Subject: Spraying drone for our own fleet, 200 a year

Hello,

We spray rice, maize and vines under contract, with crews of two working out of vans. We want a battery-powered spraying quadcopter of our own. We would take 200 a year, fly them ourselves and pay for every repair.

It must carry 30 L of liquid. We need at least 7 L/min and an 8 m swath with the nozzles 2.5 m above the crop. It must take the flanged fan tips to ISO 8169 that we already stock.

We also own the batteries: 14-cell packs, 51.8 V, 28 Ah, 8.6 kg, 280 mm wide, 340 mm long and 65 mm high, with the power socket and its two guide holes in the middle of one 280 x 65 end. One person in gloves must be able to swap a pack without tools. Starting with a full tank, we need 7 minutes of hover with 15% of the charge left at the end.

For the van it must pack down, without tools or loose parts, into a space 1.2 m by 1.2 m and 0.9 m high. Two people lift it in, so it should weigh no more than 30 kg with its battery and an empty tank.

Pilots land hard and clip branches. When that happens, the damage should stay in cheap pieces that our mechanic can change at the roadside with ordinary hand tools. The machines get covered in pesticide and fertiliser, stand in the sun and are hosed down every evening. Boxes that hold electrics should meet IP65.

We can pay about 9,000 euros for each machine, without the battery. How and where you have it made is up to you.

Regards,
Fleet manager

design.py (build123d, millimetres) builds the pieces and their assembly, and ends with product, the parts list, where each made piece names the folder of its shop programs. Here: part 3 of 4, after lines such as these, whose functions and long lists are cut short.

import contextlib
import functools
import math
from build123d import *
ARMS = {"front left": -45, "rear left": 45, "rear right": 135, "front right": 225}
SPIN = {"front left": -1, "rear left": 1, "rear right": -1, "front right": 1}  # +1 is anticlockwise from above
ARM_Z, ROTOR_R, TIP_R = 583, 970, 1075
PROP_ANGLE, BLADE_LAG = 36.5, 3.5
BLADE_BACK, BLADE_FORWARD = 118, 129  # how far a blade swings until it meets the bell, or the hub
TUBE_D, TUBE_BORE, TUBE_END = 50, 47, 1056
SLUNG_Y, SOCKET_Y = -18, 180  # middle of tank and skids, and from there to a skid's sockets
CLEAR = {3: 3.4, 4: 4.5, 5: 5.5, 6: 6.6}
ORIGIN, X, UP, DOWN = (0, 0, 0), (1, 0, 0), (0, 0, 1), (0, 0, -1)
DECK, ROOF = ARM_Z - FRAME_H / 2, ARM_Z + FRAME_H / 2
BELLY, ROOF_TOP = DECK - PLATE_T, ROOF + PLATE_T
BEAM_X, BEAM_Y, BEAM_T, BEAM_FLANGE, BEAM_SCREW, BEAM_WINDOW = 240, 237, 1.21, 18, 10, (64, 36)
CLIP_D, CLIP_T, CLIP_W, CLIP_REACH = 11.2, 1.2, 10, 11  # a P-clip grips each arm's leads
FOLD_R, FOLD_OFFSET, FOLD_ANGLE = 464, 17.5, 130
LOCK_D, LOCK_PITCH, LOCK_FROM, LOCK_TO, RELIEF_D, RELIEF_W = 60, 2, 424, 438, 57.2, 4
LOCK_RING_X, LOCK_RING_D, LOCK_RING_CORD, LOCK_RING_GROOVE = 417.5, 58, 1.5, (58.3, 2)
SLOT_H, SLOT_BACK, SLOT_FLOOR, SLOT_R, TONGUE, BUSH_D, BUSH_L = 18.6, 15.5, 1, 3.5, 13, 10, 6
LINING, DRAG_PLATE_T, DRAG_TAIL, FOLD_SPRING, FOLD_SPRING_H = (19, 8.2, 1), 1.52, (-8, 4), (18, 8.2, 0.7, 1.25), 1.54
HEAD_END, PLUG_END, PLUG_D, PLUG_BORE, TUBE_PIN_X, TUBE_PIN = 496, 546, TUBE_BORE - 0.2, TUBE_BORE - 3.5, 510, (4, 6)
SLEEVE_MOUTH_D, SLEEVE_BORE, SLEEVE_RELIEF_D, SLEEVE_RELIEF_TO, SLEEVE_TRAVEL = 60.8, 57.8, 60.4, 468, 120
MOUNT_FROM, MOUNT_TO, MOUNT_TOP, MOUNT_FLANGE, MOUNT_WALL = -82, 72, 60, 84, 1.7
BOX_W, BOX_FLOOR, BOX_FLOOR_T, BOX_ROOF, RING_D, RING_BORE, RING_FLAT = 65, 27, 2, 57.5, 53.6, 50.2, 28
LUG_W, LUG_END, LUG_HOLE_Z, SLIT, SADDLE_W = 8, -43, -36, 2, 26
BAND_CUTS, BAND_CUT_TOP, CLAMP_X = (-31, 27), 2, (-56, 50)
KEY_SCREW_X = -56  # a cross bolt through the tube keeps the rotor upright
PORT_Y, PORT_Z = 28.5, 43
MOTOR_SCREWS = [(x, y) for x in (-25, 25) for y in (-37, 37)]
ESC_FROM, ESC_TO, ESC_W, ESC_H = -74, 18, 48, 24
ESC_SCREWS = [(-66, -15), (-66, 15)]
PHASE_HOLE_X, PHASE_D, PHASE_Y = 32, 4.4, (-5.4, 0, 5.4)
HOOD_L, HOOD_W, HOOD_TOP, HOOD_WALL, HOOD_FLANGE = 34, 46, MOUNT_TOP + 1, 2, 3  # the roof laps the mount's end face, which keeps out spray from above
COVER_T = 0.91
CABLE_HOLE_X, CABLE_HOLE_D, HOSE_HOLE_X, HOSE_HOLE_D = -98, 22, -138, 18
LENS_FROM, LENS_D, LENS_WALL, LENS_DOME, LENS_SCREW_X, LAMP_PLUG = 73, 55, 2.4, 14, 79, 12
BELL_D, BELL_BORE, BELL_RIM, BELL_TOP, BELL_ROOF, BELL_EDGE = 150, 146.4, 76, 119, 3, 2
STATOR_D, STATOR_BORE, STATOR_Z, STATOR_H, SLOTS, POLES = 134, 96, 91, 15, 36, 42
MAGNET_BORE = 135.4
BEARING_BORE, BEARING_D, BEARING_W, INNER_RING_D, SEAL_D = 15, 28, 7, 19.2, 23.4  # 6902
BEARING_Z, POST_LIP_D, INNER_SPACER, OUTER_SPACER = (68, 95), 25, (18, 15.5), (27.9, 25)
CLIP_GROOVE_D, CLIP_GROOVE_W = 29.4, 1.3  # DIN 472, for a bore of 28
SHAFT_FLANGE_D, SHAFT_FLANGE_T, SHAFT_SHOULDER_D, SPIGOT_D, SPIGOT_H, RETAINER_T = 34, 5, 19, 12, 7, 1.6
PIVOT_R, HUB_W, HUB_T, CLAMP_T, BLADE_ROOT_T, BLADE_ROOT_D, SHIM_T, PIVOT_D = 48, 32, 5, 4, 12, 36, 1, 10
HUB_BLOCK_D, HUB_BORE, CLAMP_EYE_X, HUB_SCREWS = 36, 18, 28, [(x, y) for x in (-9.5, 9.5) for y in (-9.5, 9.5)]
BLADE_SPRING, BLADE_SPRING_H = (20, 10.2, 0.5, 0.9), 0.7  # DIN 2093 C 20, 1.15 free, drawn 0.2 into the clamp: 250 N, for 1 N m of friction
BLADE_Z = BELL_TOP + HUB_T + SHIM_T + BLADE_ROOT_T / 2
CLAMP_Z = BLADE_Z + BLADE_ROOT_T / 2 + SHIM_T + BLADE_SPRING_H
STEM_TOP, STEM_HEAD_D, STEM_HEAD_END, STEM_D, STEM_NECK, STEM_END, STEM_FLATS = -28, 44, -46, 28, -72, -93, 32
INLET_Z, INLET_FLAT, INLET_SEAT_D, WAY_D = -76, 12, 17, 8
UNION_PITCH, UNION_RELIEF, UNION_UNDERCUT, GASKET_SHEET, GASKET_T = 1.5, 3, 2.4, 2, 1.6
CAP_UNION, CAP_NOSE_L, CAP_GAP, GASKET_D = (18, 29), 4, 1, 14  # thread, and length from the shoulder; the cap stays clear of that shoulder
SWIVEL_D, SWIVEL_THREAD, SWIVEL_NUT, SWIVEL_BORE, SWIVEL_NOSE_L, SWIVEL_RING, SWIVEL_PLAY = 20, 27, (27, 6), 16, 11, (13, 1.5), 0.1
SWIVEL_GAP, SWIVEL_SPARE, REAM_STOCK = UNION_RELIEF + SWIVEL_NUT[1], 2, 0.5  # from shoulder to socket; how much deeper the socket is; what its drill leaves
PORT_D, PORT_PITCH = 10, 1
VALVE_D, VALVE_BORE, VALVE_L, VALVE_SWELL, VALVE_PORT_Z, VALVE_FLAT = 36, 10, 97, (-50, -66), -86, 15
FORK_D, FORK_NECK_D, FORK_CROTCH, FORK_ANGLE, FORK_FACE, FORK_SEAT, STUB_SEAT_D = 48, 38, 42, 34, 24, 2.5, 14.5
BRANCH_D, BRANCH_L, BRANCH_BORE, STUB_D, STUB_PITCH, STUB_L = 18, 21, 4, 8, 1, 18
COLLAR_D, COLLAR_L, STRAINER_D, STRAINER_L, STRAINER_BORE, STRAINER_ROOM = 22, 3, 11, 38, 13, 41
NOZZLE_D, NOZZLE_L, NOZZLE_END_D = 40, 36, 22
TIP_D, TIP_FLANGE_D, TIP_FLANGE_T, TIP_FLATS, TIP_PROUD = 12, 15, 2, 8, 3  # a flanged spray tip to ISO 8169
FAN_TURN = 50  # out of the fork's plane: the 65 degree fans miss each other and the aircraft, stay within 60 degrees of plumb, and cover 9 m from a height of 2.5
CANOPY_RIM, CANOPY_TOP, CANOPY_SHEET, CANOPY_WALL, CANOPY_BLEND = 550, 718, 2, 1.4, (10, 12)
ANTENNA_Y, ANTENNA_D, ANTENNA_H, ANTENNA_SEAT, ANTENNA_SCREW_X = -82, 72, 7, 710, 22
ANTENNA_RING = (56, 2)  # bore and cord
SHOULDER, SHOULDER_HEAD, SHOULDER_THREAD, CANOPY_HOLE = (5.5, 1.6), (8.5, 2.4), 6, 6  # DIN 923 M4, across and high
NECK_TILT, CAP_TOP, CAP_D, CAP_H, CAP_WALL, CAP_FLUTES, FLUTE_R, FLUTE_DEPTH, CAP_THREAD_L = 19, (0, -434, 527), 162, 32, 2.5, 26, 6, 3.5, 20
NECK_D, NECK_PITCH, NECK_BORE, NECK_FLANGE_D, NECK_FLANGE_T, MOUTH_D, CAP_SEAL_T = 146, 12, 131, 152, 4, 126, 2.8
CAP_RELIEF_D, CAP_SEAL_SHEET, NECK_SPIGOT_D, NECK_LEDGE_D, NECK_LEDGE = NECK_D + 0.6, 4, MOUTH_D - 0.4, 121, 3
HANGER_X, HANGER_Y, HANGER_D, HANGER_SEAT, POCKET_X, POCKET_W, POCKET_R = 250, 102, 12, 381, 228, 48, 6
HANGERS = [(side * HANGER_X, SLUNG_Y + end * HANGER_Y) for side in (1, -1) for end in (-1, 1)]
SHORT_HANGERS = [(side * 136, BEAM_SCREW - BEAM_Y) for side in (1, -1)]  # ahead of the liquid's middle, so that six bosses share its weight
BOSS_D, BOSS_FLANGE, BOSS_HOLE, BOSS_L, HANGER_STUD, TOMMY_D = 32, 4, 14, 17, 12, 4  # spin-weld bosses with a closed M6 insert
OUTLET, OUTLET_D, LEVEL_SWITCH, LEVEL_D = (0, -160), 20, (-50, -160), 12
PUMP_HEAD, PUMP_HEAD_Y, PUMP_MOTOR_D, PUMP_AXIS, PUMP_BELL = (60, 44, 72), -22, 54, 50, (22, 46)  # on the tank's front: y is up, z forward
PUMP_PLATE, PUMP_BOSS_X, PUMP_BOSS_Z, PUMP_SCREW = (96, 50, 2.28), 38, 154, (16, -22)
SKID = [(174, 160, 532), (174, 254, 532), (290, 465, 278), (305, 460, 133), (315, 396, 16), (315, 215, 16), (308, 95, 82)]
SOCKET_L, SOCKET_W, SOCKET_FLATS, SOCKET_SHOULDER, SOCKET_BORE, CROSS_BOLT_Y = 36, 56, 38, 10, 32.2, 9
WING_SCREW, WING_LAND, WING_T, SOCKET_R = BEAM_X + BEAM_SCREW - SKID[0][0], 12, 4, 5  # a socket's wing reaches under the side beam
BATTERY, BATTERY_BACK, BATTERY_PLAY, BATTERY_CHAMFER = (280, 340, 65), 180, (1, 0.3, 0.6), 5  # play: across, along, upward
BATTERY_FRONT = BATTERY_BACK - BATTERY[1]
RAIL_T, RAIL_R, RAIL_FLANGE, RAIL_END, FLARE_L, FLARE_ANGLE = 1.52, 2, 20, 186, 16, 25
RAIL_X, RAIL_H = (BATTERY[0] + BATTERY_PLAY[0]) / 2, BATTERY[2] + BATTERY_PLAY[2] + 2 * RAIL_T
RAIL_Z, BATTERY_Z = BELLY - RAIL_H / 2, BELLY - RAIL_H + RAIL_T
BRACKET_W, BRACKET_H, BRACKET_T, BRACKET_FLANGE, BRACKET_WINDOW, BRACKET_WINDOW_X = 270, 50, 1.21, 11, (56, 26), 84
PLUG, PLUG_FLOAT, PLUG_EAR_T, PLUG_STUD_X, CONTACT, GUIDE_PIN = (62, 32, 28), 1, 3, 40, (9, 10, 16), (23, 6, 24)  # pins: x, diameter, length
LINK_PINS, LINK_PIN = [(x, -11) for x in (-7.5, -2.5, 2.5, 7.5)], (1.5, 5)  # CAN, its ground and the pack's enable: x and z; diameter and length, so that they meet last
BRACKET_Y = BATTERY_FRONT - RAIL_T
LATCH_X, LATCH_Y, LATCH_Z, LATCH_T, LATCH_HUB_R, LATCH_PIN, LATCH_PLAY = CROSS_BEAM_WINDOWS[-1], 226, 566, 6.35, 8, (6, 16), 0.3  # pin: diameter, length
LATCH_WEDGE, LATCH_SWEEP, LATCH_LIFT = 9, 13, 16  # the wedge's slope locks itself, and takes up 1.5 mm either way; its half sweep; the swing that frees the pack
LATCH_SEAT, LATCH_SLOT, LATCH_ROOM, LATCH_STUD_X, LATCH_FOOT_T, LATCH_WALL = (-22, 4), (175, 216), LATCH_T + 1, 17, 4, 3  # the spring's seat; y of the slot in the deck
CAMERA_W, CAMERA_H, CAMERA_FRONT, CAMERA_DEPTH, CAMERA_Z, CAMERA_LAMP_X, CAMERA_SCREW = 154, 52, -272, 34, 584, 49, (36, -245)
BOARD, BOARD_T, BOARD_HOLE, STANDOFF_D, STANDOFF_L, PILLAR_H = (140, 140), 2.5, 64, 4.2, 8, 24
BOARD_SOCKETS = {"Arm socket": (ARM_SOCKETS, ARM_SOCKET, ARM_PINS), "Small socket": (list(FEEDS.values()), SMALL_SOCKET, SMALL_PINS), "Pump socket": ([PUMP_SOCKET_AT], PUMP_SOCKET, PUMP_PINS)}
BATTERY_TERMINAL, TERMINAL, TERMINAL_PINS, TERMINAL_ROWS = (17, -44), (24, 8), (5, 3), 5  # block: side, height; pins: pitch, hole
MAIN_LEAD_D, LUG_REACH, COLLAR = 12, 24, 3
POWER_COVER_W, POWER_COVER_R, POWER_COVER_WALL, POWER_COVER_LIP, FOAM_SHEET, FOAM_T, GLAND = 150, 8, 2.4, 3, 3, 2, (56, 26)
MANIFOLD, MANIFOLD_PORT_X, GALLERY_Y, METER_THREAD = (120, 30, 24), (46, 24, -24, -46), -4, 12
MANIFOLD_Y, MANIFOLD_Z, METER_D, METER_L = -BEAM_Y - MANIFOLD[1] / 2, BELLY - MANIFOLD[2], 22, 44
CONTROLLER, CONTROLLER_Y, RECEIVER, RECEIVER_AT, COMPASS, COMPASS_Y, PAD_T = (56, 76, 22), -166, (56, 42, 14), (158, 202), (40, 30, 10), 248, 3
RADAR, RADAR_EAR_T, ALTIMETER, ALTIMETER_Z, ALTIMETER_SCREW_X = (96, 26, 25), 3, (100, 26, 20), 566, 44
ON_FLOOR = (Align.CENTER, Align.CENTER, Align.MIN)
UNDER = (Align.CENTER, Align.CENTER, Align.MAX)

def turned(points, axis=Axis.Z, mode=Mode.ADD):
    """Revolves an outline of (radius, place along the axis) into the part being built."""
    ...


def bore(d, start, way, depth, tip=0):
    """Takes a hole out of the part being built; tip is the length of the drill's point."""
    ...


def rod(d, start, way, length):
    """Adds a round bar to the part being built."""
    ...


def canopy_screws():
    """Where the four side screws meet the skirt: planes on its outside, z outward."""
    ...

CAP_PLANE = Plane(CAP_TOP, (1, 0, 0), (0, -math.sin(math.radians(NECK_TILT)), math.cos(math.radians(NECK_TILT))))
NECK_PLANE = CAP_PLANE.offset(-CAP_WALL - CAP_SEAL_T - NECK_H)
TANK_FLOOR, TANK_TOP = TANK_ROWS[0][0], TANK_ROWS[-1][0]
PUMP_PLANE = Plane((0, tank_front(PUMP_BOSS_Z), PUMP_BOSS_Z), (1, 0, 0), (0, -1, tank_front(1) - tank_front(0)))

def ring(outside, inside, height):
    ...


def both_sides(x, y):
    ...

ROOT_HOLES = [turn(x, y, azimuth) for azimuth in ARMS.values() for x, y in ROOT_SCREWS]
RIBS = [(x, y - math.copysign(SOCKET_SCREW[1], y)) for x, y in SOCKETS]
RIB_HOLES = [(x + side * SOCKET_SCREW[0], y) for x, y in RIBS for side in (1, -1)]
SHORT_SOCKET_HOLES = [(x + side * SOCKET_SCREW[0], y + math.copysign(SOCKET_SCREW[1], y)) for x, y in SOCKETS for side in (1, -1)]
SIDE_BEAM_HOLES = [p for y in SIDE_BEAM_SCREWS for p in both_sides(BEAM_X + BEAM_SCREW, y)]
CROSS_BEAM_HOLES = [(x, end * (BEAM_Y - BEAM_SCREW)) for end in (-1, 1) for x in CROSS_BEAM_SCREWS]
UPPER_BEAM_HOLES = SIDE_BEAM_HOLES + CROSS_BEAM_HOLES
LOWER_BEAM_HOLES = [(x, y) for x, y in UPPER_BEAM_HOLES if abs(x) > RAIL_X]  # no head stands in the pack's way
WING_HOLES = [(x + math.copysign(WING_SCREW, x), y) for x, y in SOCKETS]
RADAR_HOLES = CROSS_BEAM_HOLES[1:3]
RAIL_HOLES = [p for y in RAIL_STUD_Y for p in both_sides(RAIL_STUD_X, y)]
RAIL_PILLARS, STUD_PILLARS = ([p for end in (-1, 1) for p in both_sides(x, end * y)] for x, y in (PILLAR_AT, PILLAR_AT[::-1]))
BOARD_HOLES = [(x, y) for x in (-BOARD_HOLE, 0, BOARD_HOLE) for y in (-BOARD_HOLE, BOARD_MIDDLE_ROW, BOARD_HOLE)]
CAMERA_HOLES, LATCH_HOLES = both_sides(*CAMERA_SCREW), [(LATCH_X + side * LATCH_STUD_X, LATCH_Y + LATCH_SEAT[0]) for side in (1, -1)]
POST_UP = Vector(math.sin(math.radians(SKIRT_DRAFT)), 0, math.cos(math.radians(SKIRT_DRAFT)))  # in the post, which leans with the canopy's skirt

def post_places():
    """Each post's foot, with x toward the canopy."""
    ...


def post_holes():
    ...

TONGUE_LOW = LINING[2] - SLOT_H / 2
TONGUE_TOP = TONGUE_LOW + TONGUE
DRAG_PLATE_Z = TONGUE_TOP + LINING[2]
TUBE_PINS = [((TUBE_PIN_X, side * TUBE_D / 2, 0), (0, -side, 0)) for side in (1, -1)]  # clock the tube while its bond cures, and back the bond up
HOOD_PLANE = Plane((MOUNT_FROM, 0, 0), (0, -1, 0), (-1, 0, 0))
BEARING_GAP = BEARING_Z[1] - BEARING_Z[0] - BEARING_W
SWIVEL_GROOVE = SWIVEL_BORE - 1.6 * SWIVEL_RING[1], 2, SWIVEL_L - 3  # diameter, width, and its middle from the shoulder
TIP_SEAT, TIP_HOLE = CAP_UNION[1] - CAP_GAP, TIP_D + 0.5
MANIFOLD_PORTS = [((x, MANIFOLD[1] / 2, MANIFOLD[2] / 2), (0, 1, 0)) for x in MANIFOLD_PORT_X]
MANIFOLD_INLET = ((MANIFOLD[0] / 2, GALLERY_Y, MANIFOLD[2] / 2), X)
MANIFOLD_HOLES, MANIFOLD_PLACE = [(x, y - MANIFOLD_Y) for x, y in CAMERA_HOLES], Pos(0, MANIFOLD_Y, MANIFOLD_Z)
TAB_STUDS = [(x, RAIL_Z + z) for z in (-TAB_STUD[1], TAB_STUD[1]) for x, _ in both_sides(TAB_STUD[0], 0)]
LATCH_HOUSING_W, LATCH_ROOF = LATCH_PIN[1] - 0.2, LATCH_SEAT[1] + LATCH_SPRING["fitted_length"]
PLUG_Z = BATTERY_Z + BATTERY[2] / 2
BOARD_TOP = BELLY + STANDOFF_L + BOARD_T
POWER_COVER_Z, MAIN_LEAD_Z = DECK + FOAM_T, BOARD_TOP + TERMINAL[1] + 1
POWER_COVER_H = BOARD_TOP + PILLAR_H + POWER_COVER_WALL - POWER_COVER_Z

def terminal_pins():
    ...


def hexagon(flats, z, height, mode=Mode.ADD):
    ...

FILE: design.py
def make_canopy_screw():
    """Drawn tight on its shoulder, metal on metal, so that no plastic is clamped. z = 0 is the post's face."""
    (d, under), (across, high), end = SHOULDER, SHOULDER_HEAD, -SHOULDER_THREAD
    r, top = across / 2, under + high
    with BuildPart() as screw:
        turned([(0, end), (1.5, end), (2, end + 0.5), (2, 0), (d / 2, 0), (d / 2, under), (r, under), (r, top - 1), (r - 1, top), (0, top)])
        hexagon(2.5, top - 2, 2, Mode.SUBTRACT)
    return screw.part


def make_tube_pin():
    with BuildPart() as pin:
        Cylinder(TUBE_PIN[0] / 2, TUBE_PIN[1], align=ON_FLOOR)
        chamfer(pin.edges().filter_by(GeomType.CIRCLE), 0.4)
    return pin.part


def make_disc_spring(outside, inside, thick, high):
    """It stands on its outer rim."""
    with BuildPart() as spring:
        turned([(outside / 2, 0), (outside / 2, thick), (inside / 2, high), (inside / 2, high - thick)])
    return spring.part


def make_o_ring(inside, cord):
    with BuildPart() as seal:
        Torus((inside + cord) / 2, cord / 2)
    return seal.part


def make_bearing_outer_ring():
    """With its balls and seals."""
    r, seal, lip = BEARING_D / 2, SEAL_D / 2, INNER_RING_D / 2 + 0.1
    with BuildPart() as outer:
        turned([(r, 0), (r, BEARING_W), (seal, BEARING_W), (seal, BEARING_W - 0.3), (lip, BEARING_W - 0.3), (lip, 0.3), (seal, 0.3), (seal, 0)])
    return outer.part


def make_circlip():
    with BuildPart() as clip:
        add(ring(CLIP_GROOVE_D, 24.6, 1.2))
        with Locations((BEARING_D / 2, 0, 0)):
            Box(8, 5, 4, mode=Mode.SUBTRACT)
    return clip.part


def make_stator():
    """Laminations with a coil on each tooth."""
    yoke, shoe = STATOR_BORE / 2 + 4, STATOR_D / 2 - 1.5
    with BuildPart() as stator:
        with BuildSketch():
            Circle(STATOR_D / 2)
            Circle(shoe, mode=Mode.SUBTRACT)
            with PolarLocations(STATOR_D / 2, SLOTS, 180 / SLOTS):
                Rectangle(6, 2.5, mode=Mode.SUBTRACT)
            Circle(yoke)
            Circle(STATOR_BORE / 2, mode=Mode.SUBTRACT)
        extrude(amount=STATOR_H)
        with Locations((0, 0, STATOR_H / 2)), PolarLocations((yoke + shoe) / 2, SLOTS):
            Box(shoe - yoke + 1, 7.6, STATOR_H + 7)
    return stator.part


def make_magnet_ring():
    yoke = BELL_BORE / 2 - 2.6
    with BuildPart() as magnets:
        with BuildSketch():
            Circle(BELL_BORE / 2 - 0.04)
            Circle(yoke, mode=Mode.SUBTRACT)
            with PolarLocations(MAGNET_BORE / 2 + 1.7, POLES):
                Rectangle(3.4, 8)
        extrude(amount=STATOR_H + 2)
    return magnets.part


ESC_Z = BOX_ROOF - ESC_H / 2


def make_speed_controller():
    with BuildPart() as controller:
        with Locations(((ESC_FROM + ESC_TO) / 2, 0, BOX_ROOF)):
            Box(ESC_TO - ESC_FROM, ESC_W, ESC_H, align=UNDER)
        fillet(controller.edges().filter_by(Axis.Z), 3)
        for x, y in ESC_SCREWS:
            bore(3, (x, y, BOX_ROOF), (0, 0, -1), 7)
    return controller.part


LAMP_SCREWS = [((side * TUBE_BORE / 2, 0, ROTOR_R + LENS_SCREW_X - TUBE_END), (-side, 0, 0)) for side in (1, -1)]


def make_lamp():
    """z = 0 is the tube's end."""
    plug = TUBE_BORE / 2 - 0.15
    with BuildPart() as lamp:
        turned([(0, -LAMP_PLUG), (plug, -LAMP_PLUG), (plug, 0), (TUBE_D / 2 - 1, 0), (TUBE_D / 2 - 1, 2), (0, 2)])
        with Locations((0, 0, 2)), PolarLocations(12, 6):
            Cone(3.5, 2, 4, align=ON_FLOOR)
        for at, way in LAMP_SCREWS:
            bore(3, at, way, 8)
    return lamp.part


FITTING_L = 20


def make_push_fitting():
    """M10 x 1 stud with its sealing ring, for a hose of 8."""
    with BuildPart() as fitting:
        hexagon(14, 0, 7)
        turned([(0, -7), (PORT_D / 2, -7), (PORT_D / 2, 0), (6.5, 0), (6.5, 16), (5.4, 16), (5.4, 18), (7, 18), (7, FITTING_L), (0, FITTING_L)])
        bore(6, (0, 0, -7), (0, 0, 1), 14)
        bore(8, (0, 0, 6), (0, 0, 1), FITTING_L)
    return fitting.part


def make_bleed_valve():
    """Half a turn of the knob lets the air out of a lance while the pump primes."""
    with BuildPart() as valve:
        turned([(0, -7), (PORT_D / 2, -7), (PORT_D / 2, 0), (8, 0), (8, 4), (15, 4), (15, 17), (12, 20), (0, 20)])
        with Locations((0, 0, 6)), PolarLocations(16, 10):
            Cylinder(2, 14, align=ON_FLOOR, mode=Mode.SUBTRACT)
    return valve.part


def make_tip_strainer():
    """Its ball valve shuts below 0.7 bar, so that the tip doesn't drip. z = 0 is the tip's flange."""
    # mesh, ball and spring are left out, and its way is drawn open
    r = STRAINER_D / 2
    with BuildPart() as strainer:
        turned([(2.5, 0), (r - 1, 0), (r - 1, GASKET_SHEET), (r, GASKET_SHEET), (r, STRAINER_L), (2.5, STRAINER_L)])
    return strainer.part


def make_swivel_nut():
    with BuildPart() as nut:
        hexagon(SWIVEL_NUT[0], 0, SWIVEL_NUT[1])
        bore(SWIVEL_D, ORIGIN, UP, SWIVEL_NUT[1])
    return nut.part

def make_fan_tip():
    """z = 0 is the face under the gasket. Its fan lies along its flats."""
    length = NOZZLE_L - TIP_SEAT + TIP_PROUD
    with BuildPart() as tip:
        turned([(2.5, 0), (TIP_FLANGE_D / 2, 0), (TIP_FLANGE_D / 2, -TIP_FLANGE_T), (TIP_D / 2, -TIP_FLANGE_T), (TIP_D / 2, -length), (0.6, -length), (0.6, 3 - length), (2.5, 5 - length)])
        with Locations((0, 0, -length)):
            Box(TIP_D, 1.6, 3, mode=Mode.SUBTRACT)
            with GridLocations(1, TIP_FLATS + 4, 1, 2):
                Box(TIP_D, 4, length - TIP_FLANGE_T, align=ON_FLOOR, mode=Mode.SUBTRACT)
    return tip.part


PUMP_BACK = BOSS_FLANGE + PUMP_PLATE[2]
PUMP_PORT_X, PUMP_PORT_OUT, PUMP_INLET_Y, PUMP_RIBS = 46, PUMP_AXIS + 8, -50, 12


def make_pump():
    """On the tank's front: head with its ports below, motor upright on it."""
    with BuildPart() as pump:
        with Locations((0, PUMP_HEAD_Y, PUMP_BACK)):
            Box(*PUMP_HEAD, align=ON_FLOOR)
        fillet(pump.edges().filter_by(Axis.Y).group_by(Axis.Z)[-1], 14)
        rod(PUMP_MOTOR_D, (0, -2, PUMP_AXIS), (0, 1, 0), PUMP_BELL[0] + 2)
        with Locations(Plane((0, -2, PUMP_AXIS), X, (0, 1, 0))), PolarLocations(PUMP_MOTOR_D / 2, PUMP_RIBS, 180 / PUMP_RIBS):
            Box(3, 4, PUMP_BELL[0] + 2, align=ON_FLOOR)
        with Locations((0, PUMP_HEAD_Y, PUMP_BACK + PUMP_HEAD[2])), GridLocations(12, 1, 3, 1):
            Box(4, PUMP_HEAD[1], 4)
        for side in (1, -1):
            rod(20, (0, PUMP_HEAD_Y + 6, PUMP_PORT_OUT), (side, 0, 0), PUMP_PORT_X)
            rod(14, (side * 36, PUMP_HEAD_Y - PUMP_HEAD[1] / 2 - 4, PUMP_PORT_OUT), (0, 1, 0), 30)
            bore(4, (side * PUMP_SCREW[0], PUMP_SCREW[1], PUMP_BACK), (0, 0, 1), 9)
        rod(16, (0, PUMP_INLET_Y - 8, PUMP_BACK + 18), (0, 1, 0), 20)
        rod(14, (0, PUMP_INLET_Y, 0), UP, PUMP_BACK + 18)
        bore(8.1, (0, PUMP_BELL[0], PUMP_AXIS), (0, -1, 0), 30)
    return pump.part


def make_pump_rotor():
    with BuildPart() as rotor:
        Cylinder(PUMP_MOTOR_D / 2, PUMP_BELL[1] - PUMP_BELL[0], align=ON_FLOOR)
        with PolarLocations(PUMP_MOTOR_D / 2 + 1, PUMP_RIBS):
            Cylinder(3, 30, align=ON_FLOOR, mode=Mode.SUBTRACT)
        rod(8, (0, 0, 1), (0, 0, -1), 31.4)
    return rotor.part


def make_sump_filter():
    """z = 0 is the tank's underside; the thimble stands inside, the elbow points forward."""
    with BuildPart() as sump:
        turned([(0, -24), (10, -24), (10, -3), (18, -3), (18, 0), (OUTLET_D / 2 - 0.05, 0), (OUTLET_D / 2 - 0.05, 3), (9, 3), (9, 40), (0, 40)])
        rod(14, (0, 0, -15), (0, -1, 0), 26)
        bore(12, (0, 0, -20), (0, 0, 1), 58)
        bore(9, (0, 0, -15), (0, -1, 0), 26)
        for way in ((1, 0, 0), (0, 1, 0)):
            for z in (7, 18, 29):
                bore(7, Vector(0, 0, z) - Vector(way) * 10, way, 20)
    return sump.part


def make_level_switch():
    with BuildPart() as switch:
        turned([(0, -14), (6, -14), (6, -3), (12, -3), (12, 0), (LEVEL_D / 2 - 0.05, 0), (LEVEL_D / 2 - 0.05, 12), (0, 18)])
    return switch.part


def make_strainer():
    r = MOUTH_D / 2
    with BuildPart() as strainer:
        turned([(r + 2, 0), (r + 2, 2), (r - 4, 2), (r - 20, -44), (0, -44), (0, -45), (r - 19, -45), (r - 3, 0)])
        with Locations((0, 0, -45)), GridLocations(10, 1, 7, 1):
            Box(4, 50, 4, mode=Mode.SUBTRACT)
    return strainer.part


def make_battery():
    """z = 0 is its underside, y = 0 its back."""
    width, length, height = BATTERY
    with BuildPart() as pack:
        with Locations((0, -length / 2, 0)):
            Box(*BATTERY, align=ON_FLOOR)
        fillet(pack.edges().filter_by(Axis.Y), BATTERY_CHAMFER + 1)
        chamfer(pack.faces().sort_by(Axis.Y)[0].edges(), BATTERY_CHAMFER)
        with BuildSketch(Plane.XY.offset(height / 2)):
            RectangleRounded(140, 80, 16)
            RectangleRounded(116, 56, 6, mode=Mode.SUBTRACT)
        extrude(amount=8, both=True)
        for x, d, reach in (CONTACT, GUIDE_PIN):
            for side in (1, -1):
                bore(d + 0.1, (side * x, -length, height / 2), (0, 1, 0), reach + 1)
        for x, z in LINK_PINS:
            bore(LINK_PIN[0] + 0.1, (x, -length, height / 2 + z), (0, 1, 0), LINK_PIN[1] + 1)
    return pack.part


PLUG_FACE = BATTERY_FRONT - 0.5 - BRACKET_Y  # the rails' tabs stop the pack short of it


def make_battery_socket():
    """y = 0 is the bracket's back. Its ears have rubber bushes, so that the tapered pins draw it into line before the contacts meet."""
    width, length, height = PLUG
    with BuildPart() as socket:
        with BuildSketch(Plane.XZ.offset(-PLUG_FACE)):
            RectangleRounded(width, height, 4)
        extrude(amount=length)
        with BuildSketch(Plane.XZ.offset(BRACKET_T)):
            SlotCenterToCenter(2 * PLUG_STUD_X, 16)
            with Locations(*both_sides(PLUG_STUD_X, 0)):
                Circle(CLEAR[4] / 2, mode=Mode.SUBTRACT)
        extrude(amount=PLUG_EAR_T)
        for (x, d, reach), taper in ((CONTACT, 1), (GUIDE_PIN, 6)):
            with Locations(*[Plane((side * x, PLUG_FACE, 0), z_dir=(0, 1, 0)) for side in (1, -1)]):
                Cylinder(d / 2, reach - taper, align=ON_FLOOR)
                with Locations((0, 0, reach - taper)):
                    Cone(d / 2, d / 2 - taper / 3, taper, align=ON_FLOOR)
        for x, z in LINK_PINS:
            rod(LINK_PIN[0], (x, PLUG_FACE, z), (0, 1, 0), LINK_PIN[1])
    return socket.part


def make_obstacle_radar():
    """Stands on the upper plate and looks ahead through the canopy, over camera and filler."""
    with BuildPart() as radar:
        Box(*RADAR, align=ON_FLOOR)
        chamfer(radar.faces().sort_by(Axis.Y)[0].edges(), 3)
        with BuildSketch():
            SlotCenterToCenter(2 * RADAR_HOLES[1][0], 12)
            with Locations(*[(x, 0) for x, _ in RADAR_HOLES]):
                Circle(CLEAR[4] / 2, mode=Mode.SUBTRACT)
        extrude(amount=RADAR_EAR_T)
    return radar.part


def make_terrain_radar():
    """Hangs behind the rear beam, and looks down past pack and tank. y = 0 is the beam's web."""
    with BuildPart() as radar:
        Box(*ALTIMETER, align=(Align.CENTER, Align.MIN, Align.CENTER))
        chamfer(radar.faces().sort_by(Axis.Z)[0].edges(), 3)
        for x, _ in both_sides(ALTIMETER_SCREW_X, 0):
            bore(4, (x, 0, 0), (0, 1, 0), 11)
    return radar.part


CAMERA_FACE = Plane((0, CAMERA_FRONT, CAMERA_Z), (1, 0, 0), (0, -1, 0))
CAMERA_LAMP_D, CAMERA_LENS_D, CAMERA_BROW = 20, 28, (4, 6)  # brow: thickness, reach


def make_camera():
    with BuildPart() as camera:
        with BuildSketch(CAMERA_FACE):
            RectangleRounded(CAMERA_W, CAMERA_H, 15)
        extrude(amount=-CAMERA_DEPTH)
        with BuildSketch(CAMERA_FACE):
            RectangleRounded(CAMERA_W, CAMERA_H, 15)
            offset(amount=-CAMERA_BROW[0], mode=Mode.SUBTRACT)
            Rectangle(CAMERA_W, CAMERA_H, align=(Align.CENTER, Align.MAX), mode=Mode.SUBTRACT)
        extrude(amount=CAMERA_BROW[1])
        with BuildSketch(CAMERA_FACE):
            SlotOverall(CAMERA_W - 18, CAMERA_H - 16)
        extrude(amount=-2, mode=Mode.SUBTRACT)
        with Locations((0, CAMERA_SCREW[1], DECK)):
            Box(110, 14, 10, align=ON_FLOOR)
        for x, y in CAMERA_HOLES:
            bore(4, (x, y, DECK), UP, 12)
    return camera.part


def make_camera_glass(d):
    with BuildPart() as glass:
        turned([(0, 0), (d / 2, 0), (d / 2, 2), (d / 2 - 2, 3), (0, 3)])
    return glass.part


def make_antenna():
    with BuildPart() as antenna:
        Cylinder(ANTENNA_D / 2, ANTENNA_H, align=ON_FLOOR)
        fillet(antenna.edges().sort_by(Axis.Z)[-1], 3)
        for x in (-ANTENNA_SCREW_X, ANTENNA_SCREW_X):
            bore(3, (x, 0, 0), (0, 0, 1), ANTENNA_H - 1.2)
        inside, cord = ANTENNA_RING
        add(ring(inside + 2.7 * cord, inside, 0.8 * cord), mode=Mode.SUBTRACT)
    return antenna.part


CASE_SOCKET, CASE_PITCH, CONTROLLER_ROWS = (8, 10, 7), (14, 10), 5  # pitch: along a row, and from tier to tier


def make_cased_board(size, sockets, tiers=1):
    """A sealed case with rows of sockets down each side."""
    width, length, height = size
    with BuildPart() as case:
        Box(*size, align=ON_FLOOR)
        fillet(case.edges().filter_by(Axis.Z), 4)
        with Locations(*[(0, 0, height / 2 + CASE_PITCH[1] * (tier - (tiers - 1) / 2)) for tier in range(tiers)]), GridLocations(width, CASE_PITCH[0], 2, sockets):
            Box(*CASE_SOCKET)
    return case.part


def make_pad():
    with BuildPart() as pad:
        with BuildSketch():
            RectangleRounded(50, 38, 4)
        extrude(amount=PAD_T)
    return pad.part


def make_flow_meter():
    """M12 x 1 stud with its sealing ring; a hose of 12 is pushed into its other end."""
    with BuildPart() as meter:
        hexagon(17, 0, 6)
        turned([(0, -7), (METER_THREAD / 2, -7), (METER_THREAD / 2, 0), (8, 0), (8, 6), (METER_D / 2, 8), (METER_D / 2, METER_L - 14), (9, METER_L - 12), (9, METER_L), (0, METER_L)])
        bore(8, (0, 0, -7), UP, METER_L)
        bore(12, (0, 0, METER_L), DOWN, 16)
    return meter.part


def make_board_socket(length, width, height, pitch, hole):
    """A keyed socket with its plug home."""
    with BuildPart() as socket:
        Box(length, width, height, align=ON_FLOOR)
        chamfer(socket.edges().filter_by(Axis.Z).group_by(Axis.X)[-1], width / 4)
        Box(length, width, PILLAR_H - FOAM_T, align=ON_FLOOR)
        with Locations((0, 0, PILLAR_H - FOAM_T)):
            Box(length + 2 * COLLAR, width + 2 * COLLAR, 2, align=UNDER)
        with GridLocations(pitch, 1, 2, 1):
            Cylinder(hole / 2 - 0.1, BOARD_T + 1.5, align=UNDER)
    return socket.part


def make_battery_terminal():
    """With the lead's lug and nut on it."""
    side, high = TERMINAL
    with BuildPart() as terminal:
        Box(side, side, high, align=ON_FLOOR)
        hexagon(16, high, 10)
        rod(MAIN_LEAD_D, (0, -LUG_REACH, MAIN_LEAD_Z - BOARD_TOP), (0, 1, 0), LUG_REACH - side / 2 + 1)
        with terminal_pins():
            Cylinder(TERMINAL_PINS[1] / 2 - 0.1, BOARD_T + 1.5, align=UNDER)
    return terminal.part


# ---- Assembly: every copy gets its place, its body and its step of the order, in the order in which it is put together

PLACES, BODIES, JOINS, JOINTS, STOPS, SPRINGS, DRIVES, CABLES = {}, {"frame": []}, [], [], [], [], [], []
STEPS = [[]]


def xyz(vector):
    return [round(v, 4) for v in Vector(vector)]


def spot(place, x=0.0, y=0.0, z=0.0):
    return xyz((place * Pos(x, y, z)).position)


def heading(place, way):
    return xyz((Vector(spot(place, *way)) - place.position).normalized())


def facing(origin, way):
    """A place at origin, with z along way."""
    return Plane(origin, z_dir=way).location


def copy(piece, place, body="frame"):
    PLACES.setdefault(piece, []).append(place)
    BODIES.setdefault(body, []).append(name := f"{piece}-{len(PLACES[piece])}")
    return name


def step(names, way=None, travel=40, **more):
    STEPS[-1].append({"put": names, "from": list(way), "travel": travel, **more} if way else {"put": names})


def put(piece, place, body="frame", way=UP, travel=40, join=None):
    """Fits one copy; it comes along way, in its own axes. join: (the copy that holds it, how)."""
    name = copy(piece, place, body)
    step([name], heading(place, way) if STEPS[-1] else None, travel)
    if join:
        JOINS.append([name, *join])
    return name


def put_all(piece, places, body="frame", travel=40):
    """Fits copies that come in side by side, along their own z."""
    names = [copy(piece, place, body) for place in places]
    step(names, heading(places[0], UP), travel)
    return names


@contextlib.contextmanager
def built_aside(group, way, travel):
    STEPS.append([])
    yield
    steps = STEPS.pop()
    STEPS[-1].append({"group": group, "steps": steps})
    step(["@" + group], way, travel)


def from_above(points, z):
    return [Pos(x, y, z) for x, y in points]


def from_below(points, z):
    return [facing((x, y, z), DOWN) for x, y in points]


def bolt(screw, nut, place, grip, body="frame"):
    """A screw at place, and its lock nut on the far side."""
    return put(screw, place, body, travel=grip + 20), put(nut, place * facing((0, 0, -grip), DOWN), body, travel=10)


def joint(name, kind, on, moves, place, at, axis, **more):
    JOINTS.append({"name": name, "type": kind, "on": on, "moves": moves, "at": spot(place, *at), "axis": heading(place, axis), **more})


def arm_place(arm):
    return Rot(0, 0, ARMS[arm]) * Pos(0, 0, ARM_Z)


def clinch(piece, sheet, places, way=UP, travel=8):
    """Presses nuts, studs or standoffs into a sheet; they come along way, in their own axes."""
    names = [copy(piece, place) for place in places]
    step(names, heading(places[0], way), travel)
    JOINS.extend([name, sheet, "press"] for name in names)


def build_beam(piece, place, name, holes):
    """holes: those of the plates' screws that go into it. The rear beam slides on over the latch's tail."""
    with built_aside(name, (0, 1, 0) if name == "rear beam" else UP, 90):
        beam = put(piece, place)
        clinch("Clinch nut", beam, from_above([p for p in holes if p in LOWER_BEAM_HOLES], DECK + BEAM_T))
        clinch("Clinch nut", beam, from_below(holes, ROOF - BEAM_T))
        if name == "rear beam":
            put("Terrain radar", Pos(0, BEAM_Y, ALTIMETER_Z), way=(0, 1, 0))
            put_all("Screw M4x10", [facing((x, y, ALTIMETER_Z), (0, -1, 0)) for x, y in both_sides(ALTIMETER_SCREW_X, BEAM_Y - BEAM_T)])


def build_latch():
    pivot, (along, low) = Plane((LATCH_X, LATCH_Y, LATCH_Z), (0, 1, 0), X).location, LATCH_SEAT
    with built_aside("latch", UP, 30):
        housing = put("Latch housing", pivot)
        spring = put("Latch spring", pivot * facing((along, low, 0), (0, 1, 0)), way=DOWN, travel=45)
        latch = put("Battery latch", pivot * Pos(Z=-LATCH_T / 2), "latch", (0, -1, 0), 50)
        bolt("Latch screw", "Lock nut M5", pivot * Pos(Z=LATCH_HOUSING_W / 2), LATCH_PIN[1])
    joint("latch", "hinge", "frame", "latch", pivot, ORIGIN, DOWN, range=[0, LATCH_LIFT])
    STOPS.extend({"joint": "latch", "at": at, "between": [latch, other]} for at, other in ((0, "Battery-1"), (LATCH_LIFT, housing)))
    SPRINGS.append({"copy": spring, "from": ["frame", spot(pivot, along, LATCH_ROOF)], "to": ["latch", spot(pivot, along, low)]})


def build_centre():
    plate = put("Lower plate", Pos(0, 0, BELLY))
    clinch("Standoff", plate, from_above(BOARD_HOLES, BELLY), DOWN, 12)
    clinch("Stud", plate, from_above(LATCH_HOLES + STUD_PILLARS, BELLY), DOWN, 15)
    build_latch()
    for arm in ARMS:
        put("Arm root", arm_place(arm), travel=70)
    put_all("Screw M5x10", from_below(ROOT_HOLES, BELLY))
    for side, hand, end in ((1, "left", "rear"), (-1, "right", "front")):
        build_beam("Side beam", Pos(side * BEAM_X, 0, ARM_Z) * Rot(0, 90 - 90 * side, 0), f"{hand} beam", [p for p in SIDE_BEAM_HOLES if p[0] * side > 0])
        build_beam("Cross beam", Pos(0, side * BEAM_Y, ARM_Z) * Rot(0, 0, -90 * side), f"{end} beam", [p for p in CROSS_BEAM_HOLES if p[1] * side > 0])
    put_all("Screw M4x6", from_below([p for p in LOWER_BEAM_HOLES if p not in WING_HOLES], BELLY))
    with built_aside("camera", UP, 70):
        put("Camera", Location())
        for piece, x in (("Camera lens", 0), ("Camera lamp", -CAMERA_LAMP_X), ("Camera lamp", CAMERA_LAMP_X)):
            put(piece, CAMERA_FACE.location * Pos(x, 0, -2))
    with built_aside("manifold", DOWN, 40):
        put("Manifold", MANIFOLD_PLACE)
        for port in MANIFOLD_PORTS:
            put("Push fitting", MANIFOLD_PLACE * facing(*port))
        put("Flow meter", MANIFOLD_PLACE * facing(*MANIFOLD_INLET))
    put_all("Cap screw M4x35", from_below(CAMERA_HOLES, MANIFOLD_Z))
    for place in post_places():
        put("Canopy post", place, way=tuple(POST_UP))
    put_all("Screw M4x10", from_below(post_holes(), BELLY))


def build_battery_bay():
    forward, web = (0, -1, 0), BRACKET_Y - BRACKET_T
    with built_aside("battery bay", DOWN, 90):
        bracket = put("Plug bracket", Pos(0, BRACKET_Y, RAIL_Z))
        ears = both_sides(PLUG_STUD_X, PLUG_Z)
        clinch("Stud", bracket, [facing((x, BRACKET_Y, z), forward) for x, z in ears], DOWN, 15)
        put("Battery socket", Pos(0, BRACKET_Y, PLUG_Z), way=forward)
        put_all("Lock nut M4", [facing((x, web - PLUG_EAR_T, z), forward) for x, z in ears], travel=10)
        for side, piece in ((1, "Battery rail"), (-1, "Mirrored battery rail")):
            with built_aside(piece.lower(), (0, 1, 0), 20):
                rail = put(piece, Pos(side * RAIL_X, 0, RAIL_Z))
                clinch("Stud", rail, from_above([p for p in RAIL_HOLES if p[0] * side > 0], BELLY - RAIL_T), DOWN, 15)
                clinch("Stud", rail, [facing((x, BATTERY_FRONT, z), forward) for x, z in TAB_STUDS if x * side > 0], DOWN, 15)
        put_all("Lock nut M4", [facing((x, web, z), forward) for x, z in TAB_STUDS], travel=10)
    put_all("Lock nut M4", from_above([p for p in RAIL_HOLES if p not in RAIL_PILLARS], DECK), travel=10)
    put_all("Frame pillar", from_above(RAIL_PILLARS + STUD_PILLARS, DECK), travel=15)


def build_skids_and_roof():
    for side, hand in ((1, "left"), (-1, "right")):
        with built_aside(f"{hand} skid", DOWN, 120):
            put("Skid", Pos(0, SLUNG_Y, 0) * Rot(0, 0, 90 - 90 * side))
            for end in (-1, 1):
                place = Pos(side * SKID[0][0], SLUNG_Y + end * SOCKET_Y, SKID[0][2])
                put("Skid socket", place * Rot(0, 0, 90 - 90 * side), way=(0, -end * side, 0), travel=60)
                for y in (-CROSS_BOLT_Y, CROSS_BOLT_Y):
                    bolt("Screw M5x45", "Lock nut M5", place * facing((-side * SOCKET_FLATS / 2, y, 0), (-side, 0, 0)), SOCKET_FLATS)
    put_all("Screw M5x10", from_above(SHORT_SOCKET_HOLES, DECK))
    put_all("Screw M4x10", from_below(WING_HOLES, BELLY - WING_T))
    put_all("Frame rib", from_above(RIBS, DECK), travel=70)
    for x, y in HANGERS + SHORT_HANGERS:
        put("Spacer", Pos(x, y, DECK + BEAM_T), way=(math.copysign(1, x), 0, 0) if (x, y) in HANGERS else (0, 1, 0), travel=20)
    put("Upper plate", Pos(0, 0, ROOF))
    put_all("Screw M5x10", from_above(ROOT_HOLES, ROOF_TOP))
    put_all("Screw M4x6", from_above([p for p in UPPER_BEAM_HOLES if p not in RADAR_HOLES], ROOF_TOP))
    put_all("Cap screw M5x75", from_above(RIB_HOLES, ROOF_TOP), travel=90)
    put_all("Lead clip", [Pos(x, y, ROOF_TOP) * Rot(0, 0, 180 * (y < 0)) for x, y in RAIL_PILLARS])
    put_all("Screw M4x10", from_above(RAIL_PILLARS, ROOF_TOP + 2 * CLIP_T) + from_above(STUD_PILLARS, ROOF_TOP))
    put("Obstacle radar", Pos(0, RADAR_HOLES[0][1], ROOF_TOP))
    put_all("Screw M4x10", from_above(RADAR_HOLES, ROOF_TOP + RADAR_EAR_T))
    for piece, (x, y) in (("Flight controller", (0, CONTROLLER_Y)), ("Receiver", RECEIVER_AT), ("Compass", (0, COMPASS_Y))):
        pad = put("Damping pad", Pos(x, y, ROOF_TOP), join=("Upper plate-1", "glue"))
        put(piece, Pos(x, y, ROOF_TOP + PAD_T), join=(pad, "glue"))


def build_power_box():
    """All of it goes in, and comes out, through the hatch in the upper plate."""
    put("Cover seal", Pos(0, 0, DECK), travel=70, join=("Lower plate-1", "glue"))
    with built_aside("power board", UP, 70):
        board = put("Power board", Pos(0, 0, BOARD_TOP - BOARD_T))
        for piece, (points, *_) in {**BOARD_SOCKETS, "Battery terminal": [both_sides(*BATTERY_TERMINAL)]}.items():
            names = put_all(piece, from_above(points, BOARD_TOP))
            JOINS.extend([name, board, "solder"] for name in names)
            if "socket" in piece:
                JOINS.extend([*pair, "glue"] for pair in zip(put_all(f"{piece} seal", from_above(points, BOARD_TOP + PILLAR_H - FOAM_T)), names))
    put_all("Pillar", from_above(BOARD_HOLES, BOARD_TOP))
    with built_aside("power cover", UP, 70):
        put("Power cover", Pos(0, 0, POWER_COVER_Z))
        put("Lead gland", Pos(0, 0, POWER_COVER_Z), way=DOWN)
    put_all("Sealing screw M3x8", from_above(BOARD_HOLES, POWER_COVER_Z + POWER_COVER_H))


def build_tank():
    front = PUMP_PLANE.location
    with built_aside("tank", DOWN, 500):
        tank = put("Tank", Location())
        neck = put("Filler neck", NECK_PLANE.location, join=(tank, "weld"))
        put("Sump filter", Pos(*OUTLET, TANK_FLOOR), way=DOWN, travel=50, join=(tank, "weld"))
        put("Level switch", Pos(*LEVEL_SWITCH, TANK_FLOOR), way=DOWN, join=(tank, "weld"))
        feet = [front * Pos(x, 0, 0) for x in (-PUMP_BOSS_X, PUMP_BOSS_X)]
        for seats in (from_above(HANGERS, HANGER_SEAT) + from_above(SHORT_HANGERS, TANK_TOP), feet):
            JOINS.extend([boss, tank, "weld"] for boss in put_all("Tank boss", seats, travel=25))
        put_all("Hanger", from_above(HANGERS, HANGER_SEAT + BOSS_FLANGE))
        put_all("Short hanger", from_above(SHORT_HANGERS, TANK_TOP + BOSS_FLANGE))
        with built_aside("pump", heading(front, UP), 60):
            shaft = front * facing((0, PUMP_BELL[0] + 0.4, PUMP_AXIS), (0, 1, 0))
            step([copy("Pump", front), copy("Pump rotor", shaft, "pump rotor")])
            put("Pump plate", front * Pos(Z=BOSS_FLANGE), way=DOWN)
            put_all("Screw M4x10", [front * facing((x, y, BOSS_FLANGE), DOWN) for x, y in both_sides(*PUMP_SCREW)])
        put_all("Screw M6x12", [foot * Pos(Z=PUMP_BACK) for foot in feet])
    put_all("Cap screw M5x75", from_above(HANGERS + SHORT_HANGERS, ROOF_TOP), travel=90)
    joint("pump", "hinge", "frame", "pump rotor", shaft, (0, 0, 0), UP)
    DRIVES.append({"joint": "pump", "by": ["Pump-1", "Pump rotor-1"], "rated": 0.35, "peak": 0.7, "speed": 21000})
    put("Strainer", NECK_PLANE.offset(NECK_LEDGE).location, travel=90, join=(neck, "rests"))
    with built_aside("cap", heading(CAP_PLANE.location, UP), 40):
        cap = put("Filler cap", CAP_PLANE.location, "cap")
        put("Breather", CAP_PLANE.location * Pos(Z=-CAP_WALL), "cap", DOWN, join=(cap, "snap"))
        put("Cap seal", CAP_PLANE.location * Pos(Z=-CAP_WALL - CAP_SEAL_SHEET), "cap", way=DOWN)
    joint("cap", "screw", "frame", "cap", CAP_PLANE.location, (0, 0, 0), UP, pitch=NECK_PITCH, range=[0, 900], comes_out=True)


def build_motor(arm, tip):
    """The shaft is pressed into the upper bearing while a tube can still back its inner ring.
    The lower bearing follows under a punch that bears on both its rings, with the base held by its foot and the shaft standing on its spigot."""
    rotor, (lower, upper) = f"{arm} rotor", BEARING_Z
    spun = tip * Rot(0, 0, -SPIN[arm] * PROP_ANGLE - ARMS[arm])

    def bearing(z):
        outer, inner = copy("Bearing outer ring", tip * Pos(Z=z), arm), copy("Bearing inner ring", tip * Pos(Z=z), rotor)
        step([outer, inner], DOWN, 50)
        JOINS.append([outer, base, "press"])
        return inner

    base = put("Motor base", tip, arm)
    upper_ring = bearing(upper)
    stator = put("Stator", tip * Pos(Z=STATOR_Z), arm, join=(base, "glue"))
    with built_aside(f"{arm} bell", UP, 60):
        bell = put("Motor bell", spun, rotor)
        magnets = put("Magnet ring", spun * Pos(Z=STATOR_Z - 1), rotor, DOWN, join=(bell, "glue"))
        shaft = put("Motor shaft", spun, rotor, DOWN, 60, join=(bell, "press"))
    put("Outer spacer", tip * Pos(Z=upper - BEARING_GAP), arm, DOWN, 50)
    put("Inner spacer", tip * Pos(Z=upper - BEARING_GAP), rotor, DOWN, 50)
    JOINS.extend([inner, shaft, "press"] for inner in (upper_ring, bearing(lower)))
    put("Circlip", tip * Pos(Z=lower - 1.2), arm, DOWN, 15, join=(base, "snap"))
    put("Shaft washer", tip * Pos(Z=lower - RETAINER_T), rotor, DOWN)
    # this screw carries the rotor's lift but none of its torque, and is bonded in with strong threadlocker
    put("Screw M6x12", tip * facing((0, 0, lower - RETAINER_T), DOWN), rotor, join=(shaft, "glue"))
    joint(rotor, "hinge", arm, rotor, tip, (0, 0, BLADE_Z), (0, 0, SPIN[arm]))
    DRIVES.append({"joint": rotor, "by": [stator, magnets], "rated": 9, "peak": 16, "speed": 15600})
    return spun


def build_propeller(arm, spun):
    """Returns the angles at which rotor and blades are stowed along the arm."""
    rotor, inward = f"{arm} rotor", Vector(heading(arm_place(arm), (-1, 0, 0)))
    square = (SPIN[arm] * PROP_ANGLE + ARMS[arm]) % 180 - 90
    stowed = {rotor: SPIN[arm] * square}
    with built_aside(f"{arm} propeller", UP, 40):
        put("Blade hub", spun * Pos(Z=BELL_TOP), rotor)
        pivots = [spun * Rot(0, 0, half) * Pos(PIVOT_R, 0, 0) for half in (0, 180)]
        put_all("Blade bolt", [pivot * Plane((0, 0, BELL_TOP), X, DOWN).location for pivot in pivots], rotor)
        put_all("Pivot sleeve", [pivot * Pos(Z=BELL_TOP + HUB_T) for pivot in pivots], rotor)
        washers = put_all("Blade washer", [pivot * Pos(Z=BELL_TOP + HUB_T) for pivot in pivots], rotor)
        for k, (pivot, washer) in enumerate(zip(pivots, washers), 1):
            name, toward = f"{arm} blade {k}", 1 if Vector(heading(pivot, (0, 1, 0))).dot(inward) > 0 else -1
            blade = put("Blade anticlockwise" if SPIN[arm] > 0 else "Blade clockwise", pivot * Pos(Z=BLADE_Z) * Rot(0, 0, toward * BLADE_LAG), name, travel=60)
            joint(name, "hinge", rotor, name, pivot, (0, 0, BLADE_Z), UP,
                  range=sorted(SPIN[arm] * end - toward * BLADE_LAG for end in (-BLADE_BACK, BLADE_FORWARD)), holds_by=[washer, blade])
            stowed[name] = toward * (90 - BLADE_LAG)
        put_all("Blade washer", [pivot * Pos(Z=CLAMP_Z - BLADE_SPRING_H - SHIM_T) for pivot in pivots], rotor)
        for pivot in pivots:
            put("Blade spring", pivot * facing((0, 0, CLAMP_Z - BLADE_SPRING_H + BLADE_SPRING[3]), DOWN), rotor, DOWN, 10)
        put("Blade clamp", spun * Pos(Z=CLAMP_Z), rotor)
        put_all("Lock nut M6", [pivot * Pos(Z=CLAMP_Z + CLAMP_T) for pivot in pivots], rotor)
    put_all("Cap screw M4x35", [spun * Pos(x, y, CLAMP_Z + CLAMP_T) for x, y in HUB_SCREWS], rotor)
    return stowed

def build_lance(arm, tip):
    def swivel(mouth):
        """The nut and the O-ring go onto the male half first."""
        put("Swivel nut", mouth, arm, DOWN, 50)
        put("Swivel ring", mouth * Pos(Z=SWIVEL_GAP - SWIVEL_GROOVE[2]), arm, DOWN, 10)

    with built_aside(f"{arm} lance", DOWN, 40):
        put("Lance stem", tip, arm)
        put("Push fitting", tip * facing((-INLET_FLAT, 0, INLET_Z), (-1, 0, 0)), arm)
        valve = tip * Pos(Z=STEM_END - SWIVEL_GAP) * Rot(0, 0, (90 if "front" in arm else -90) - ARMS[arm])
        swivel(valve)
        put("Valve body", valve, arm, DOWN, 50)
        put("Bleed valve", valve * facing((VALVE_FLAT, 0, VALVE_PORT_Z), X), arm)
        fork = tip * Pos(Z=STEM_END - VALVE_L - 2 * SWIVEL_GAP) * Rot(0, 0, -ARMS[arm])
        swivel(fork)
        with built_aside(f"{arm} fork", DOWN, 50):
            put("Nozzle fork", fork, arm)
            for side in (1, -1):
                branch = fork * Pos(Z=-FORK_CROTCH) * Rot(0, -side * FORK_ANGLE, 0) * Pos(Z=-FORK_FACE)
                put("Union gasket", branch * Pos(Z=GASKET_T - GASKET_SHEET), arm, DOWN)
                put("Nozzle branch", branch, arm, DOWN)
                seat = branch * Pos(Z=-BRANCH_L - CAP_UNION[1])
                strainer = [copy("Tip gasket", seat, arm), copy("Tip strainer", seat, arm)]
                step(strainer, heading(branch, DOWN), 45)
                JOINS.append([*strainer, "press"])
                with built_aside(f"{arm} nozzle {2 + side}", heading(branch, DOWN), 40):
                    put("Nozzle cap", seat * Pos(Z=TIP_SEAT), arm)
                    put("Fan tip", seat * Rot(0, 0, -SPIN[arm] * FAN_TURN), arm, travel=50)
    bolt("Cap screw M4x40", "Lock nut M4", tip * facing((0, STEM_FLATS / 2, LUG_HOLE_Z), (0, 1, 0)), STEM_FLATS, arm)


def build_arm(arm):
    """Returns the joints' values at which it is ready to fold."""
    place, out = arm_place(arm), (1, 0, 0)
    tip, root = place * Pos(ROTOR_R, 0, 0), f"Arm root-{list(ARMS).index(arm) + 1}"
    put("Lock ring", place * facing((LOCK_RING_X, 0, 0), out), travel=60)
    pivot = place * Pos(FOLD_R, FOLD_OFFSET, 0)
    with built_aside(f"{arm} tube", heading(place, out), 40):
        knuckle = put("Arm knuckle", place, arm)
        for z, way in ((TONGUE_TOP, UP), (TONGUE_LOW, DOWN)):
            put("Hinge bush", pivot * facing((0, 0, z), way) * Pos(Z=-BUSH_L), arm, join=(knuckle, "press"))
        tube = put("Arm tube", place, arm, out, 80, join=(knuckle, "glue"))
        for pin in TUBE_PINS:
            put("Tube pin", place * facing(*pin), arm, DOWN, 10, join=(knuckle, "glue"))
    for piece, z in (("Friction lining", TONGUE_LOW - LINING[2]), ("Friction lining", TONGUE_TOP), ("Drag plate", DRAG_PLATE_Z)):
        put(piece, pivot * Pos(Z=z), way=(0, 1, 0), travel=30)
    lining = f"Friction lining-{len(PLACES['Friction lining'])}"
    with built_aside(f"{arm} springs", heading(place, (0, 1, 0)), 30):
        for k in range(2):
            put("Fold spring", pivot * Pos(Z=DRAG_PLATE_Z + DRAG_PLATE_T + k * FOLD_SPRING[2]), travel=5)
    put("Hinge pin", pivot, travel=55)
    put("Lock sleeve", place, f"{arm} sleeve", out, 660)
    put("Cable grommet", tip * Pos(CABLE_HOLE_X, 0, 0), arm, travel=10)
    put("Hose grommet", tip * Pos(HOSE_HOLE_X, 0, 0) * Rot(180, 0, 0), arm, travel=10)
    with built_aside(f"{arm} power unit", heading(place, out), 190):
        mount = put("Motor mount", tip, arm)
        put("Phase grommet", tip * Pos(PHASE_HOLE_X, 0, BOX_ROOF), arm, travel=10)
        put("Speed controller", tip, arm, (-1, 0, 0), 110)
        put_all("Screw M3x8", [tip * Pos(x, y, MOUNT_TOP) for x, y in ESC_SCREWS], arm)
        with built_aside(f"{arm} motor", UP, 30):
            spun = build_motor(arm, tip)
        put_all("Cap screw M4x12", [tip * facing((x, y, BOX_ROOF), DOWN) for x, y in MOTOR_SCREWS], arm, 20)
        cover = tip * Plane((MOUNT_TO, 0, 0), (0, 1, 0), out).location
        put("End cover", cover, arm)
        put_all("Screw M3x8", [cover * Pos(x, PORT_Z, COVER_T) for x in (-PORT_Y, PORT_Y)], arm)
    JOINS.append([mount, tube, "clamp"])
    bolt("Cap screw M5x65", "Lock nut M5", tip * facing((KEY_SCREW_X, RING_FLAT, 0), (0, 1, 0)), 2 * RING_FLAT, arm)
    for x in CLAMP_X:
        bolt("Cap screw M4x16", "Lock nut M4", tip * facing((x, LUG_W / 2, LUG_HOLE_Z), (0, 1, 0)), LUG_W, arm)
    hood = tip * HOOD_PLANE.location
    put("Cable hood", hood, arm)
    put_all("Screw M3x8", [hood * Pos(x, PORT_Z, HOOD_FLANGE) for x in (-PORT_Y, PORT_Y)], arm)
    put("Lamp", place * Plane((TUBE_END, 0, 0), (0, 1, 0), out).location, arm)
    put("Lamp lens", tip * Plane((LENS_FROM, 0, 0), (0, 1, 0), out).location, arm)
    for side in (1, -1):
        put("Screw M3x10", tip * facing((LENS_SCREW_X, side * (LENS_D / 2 + 0.13), 0), (0, side, 0)), arm)
    build_lance(arm, tip)
    ready = {**build_propeller(arm, spun), f"{arm} sleeve": SLEEVE_TRAVEL / LOCK_PITCH * 360}
    joint(f"{arm} sleeve", "screw", arm, f"{arm} sleeve", place, (LOCK_FROM, 0, 0), out, pitch=LOCK_PITCH, range=[0, ready[f"{arm} sleeve"]], comes_out=True)
    # the sleeve locks the arm open; the linings hold it at any other angle
    joint(f"{arm} fold", "hinge", "frame", arm, place, (FOLD_R, FOLD_OFFSET, 0), UP, range=[0, FOLD_ANGLE], after=ready, holds_by=[lining, knuckle])
    STOPS.extend({"joint": f"{arm} fold", "at": angle, "between": [knuckle, root]} for angle in (0, FOLD_ANGLE))
    return ready


def build_battery():
    """The latch is still loose on its studs, and rides up over the first pack. It is then slid until its wedge stands at half stroke, which takes out the bay's own tolerances."""
    pack, latch = Pos(0, BATTERY_BACK, BATTERY_Z), ["Latch housing-1", "Latch spring-1", "Battery latch-1", "Latch screw-1", "Lock nut M5-1"]
    step([copy("Battery", pack, "battery")], (0, 1, 0), 520, aside=dict.fromkeys(latch, [0, 0, 9]))
    put_all("Lock nut M4", from_above(LATCH_HOLES, DECK + LATCH_FOOT_T), travel=70)
    joint("battery", "slide", "frame", "battery", pack, ORIGIN, (0, 1, 0), range=[0, BATTERY[1] + 20], comes_out=True, after={"latch": LATCH_LIFT})
    STOPS.append({"joint": "battery", "at": 0, "between": ["Battery-1", "Battery rail-1"]})


def build_canopy():
    with built_aside("canopy", UP, 180):
        put("Canopy", Location())
        put("Antenna ring", Pos(0, ANTENNA_Y, ANTENNA_SEAT + 0.4 * ANTENNA_RING[1]))
        put("Antenna", Pos(0, ANTENNA_Y, ANTENNA_SEAT))
        put_all("Screw M3x6", from_below(both_sides(ANTENNA_SCREW_X, ANTENNA_Y), ANTENNA_SEAT - CANOPY_WALL))
    for seat in canopy_screws():
        put("Canopy screw", seat.offset(-CANOPY_WALL).location)


# Electrics
# 51.8 V (58.8 full), 155 A in loaded hover, 370 A for seconds: the pack (its management board switches it on; its fuse is the last guard) > 400 A anti-spark socket
#   > two 35 mm2 leads > 400 A terminals > power board, in its sealed box.
#   Power board > 120 A sockets > a 6 mm2 pair in each arm, 39 A in hover > bullet plugs under the hood > 120 A speed controller > three 5 mm2 phase leads > stator.
#   No encoders and no brakes: the rotors are sensed from the windings.
#   Power board > 10 A blade fuse > 30 A socket, which no 12 V plug fits > pump, 3 A, with its own driver.
# The pack's CAN lead runs from the socket's signal pins to the flight controller, with charge, current, every cell's voltage and temperature.
#   The controller won't arm without it, warns the pilot at 30% and lands at 15%, or on a weak cell, a hot pack or a shaking rotor; while it is armed, the pack warns instead of cutting off.
# 12 V, 0.9 A, twice over: two 2 A blade fuses > two converters for 100 V and 1 A > two sockets > the flight controller's two inputs; either carries all of it.
#   The controller feeds receiver, antenna, compass, terrain radar, flow meter and level switch on their signal leads.
# 12 V, 0.9 A: a third fuse, converter and socket > the controller's camera input > camera with its lamps, and obstacle radar.
# 5 V, 0.1 A: each speed controller > its tip lamp.
# Throttle goes by a CAN lead to each speed controller, and by a PWM lead to the pump's driver, which stops without it.
# There is no stop button: the radio disarms the motors, and the pack's switch isolates them.
# Liquid: sump filter > hose 12 > pump, 8 L/min at 3 bar > hose 12 > flow meter > manifold > a hose 8 in each arm > lance > two strainers with ball valves > fan tips, 1 L/min each.
# A lead with several cores is drawn as one cable; plugs in line, ties, and the braid that guards each bundle at its hinge are left out

def cable(d, finish, *points):
    """points: (body, place, point, direction), the last two in that place's axes."""
    CABLES.append({"d": d, "finish": finish, "through": [[body, spot(place, *point), heading(place, way)] for body, place, point, way in points]})


def fixed(point, way):
    return "frame", Location(), point, way


def case_socket(size, at, side, row=0.0, tier=0.0):
    """The mouth of a socket on a cased board, looking out. row and tier count from the middle of its side."""
    return (at[0] + side * (size[0] + CASE_SOCKET[0]) / 2, at[1] + row * CASE_PITCH[0], ROOF_TOP + PAD_T + size[2] / 2 + tier * CASE_PITCH[1]), (side, 0, 0)


def from_controller(side, row, upper=False):
    """row: counted from the nose."""
    return fixed(*case_socket(CONTROLLER, (0, CONTROLLER_Y), side, row - CONTROLLER_ROWS // 2, upper - 0.5))


def into(socket):
    return fixed(socket[0], -Vector(socket[1]))


LEAD, LIVE_LEAD, HOSE = "black rubber", "red rubber", "clear"
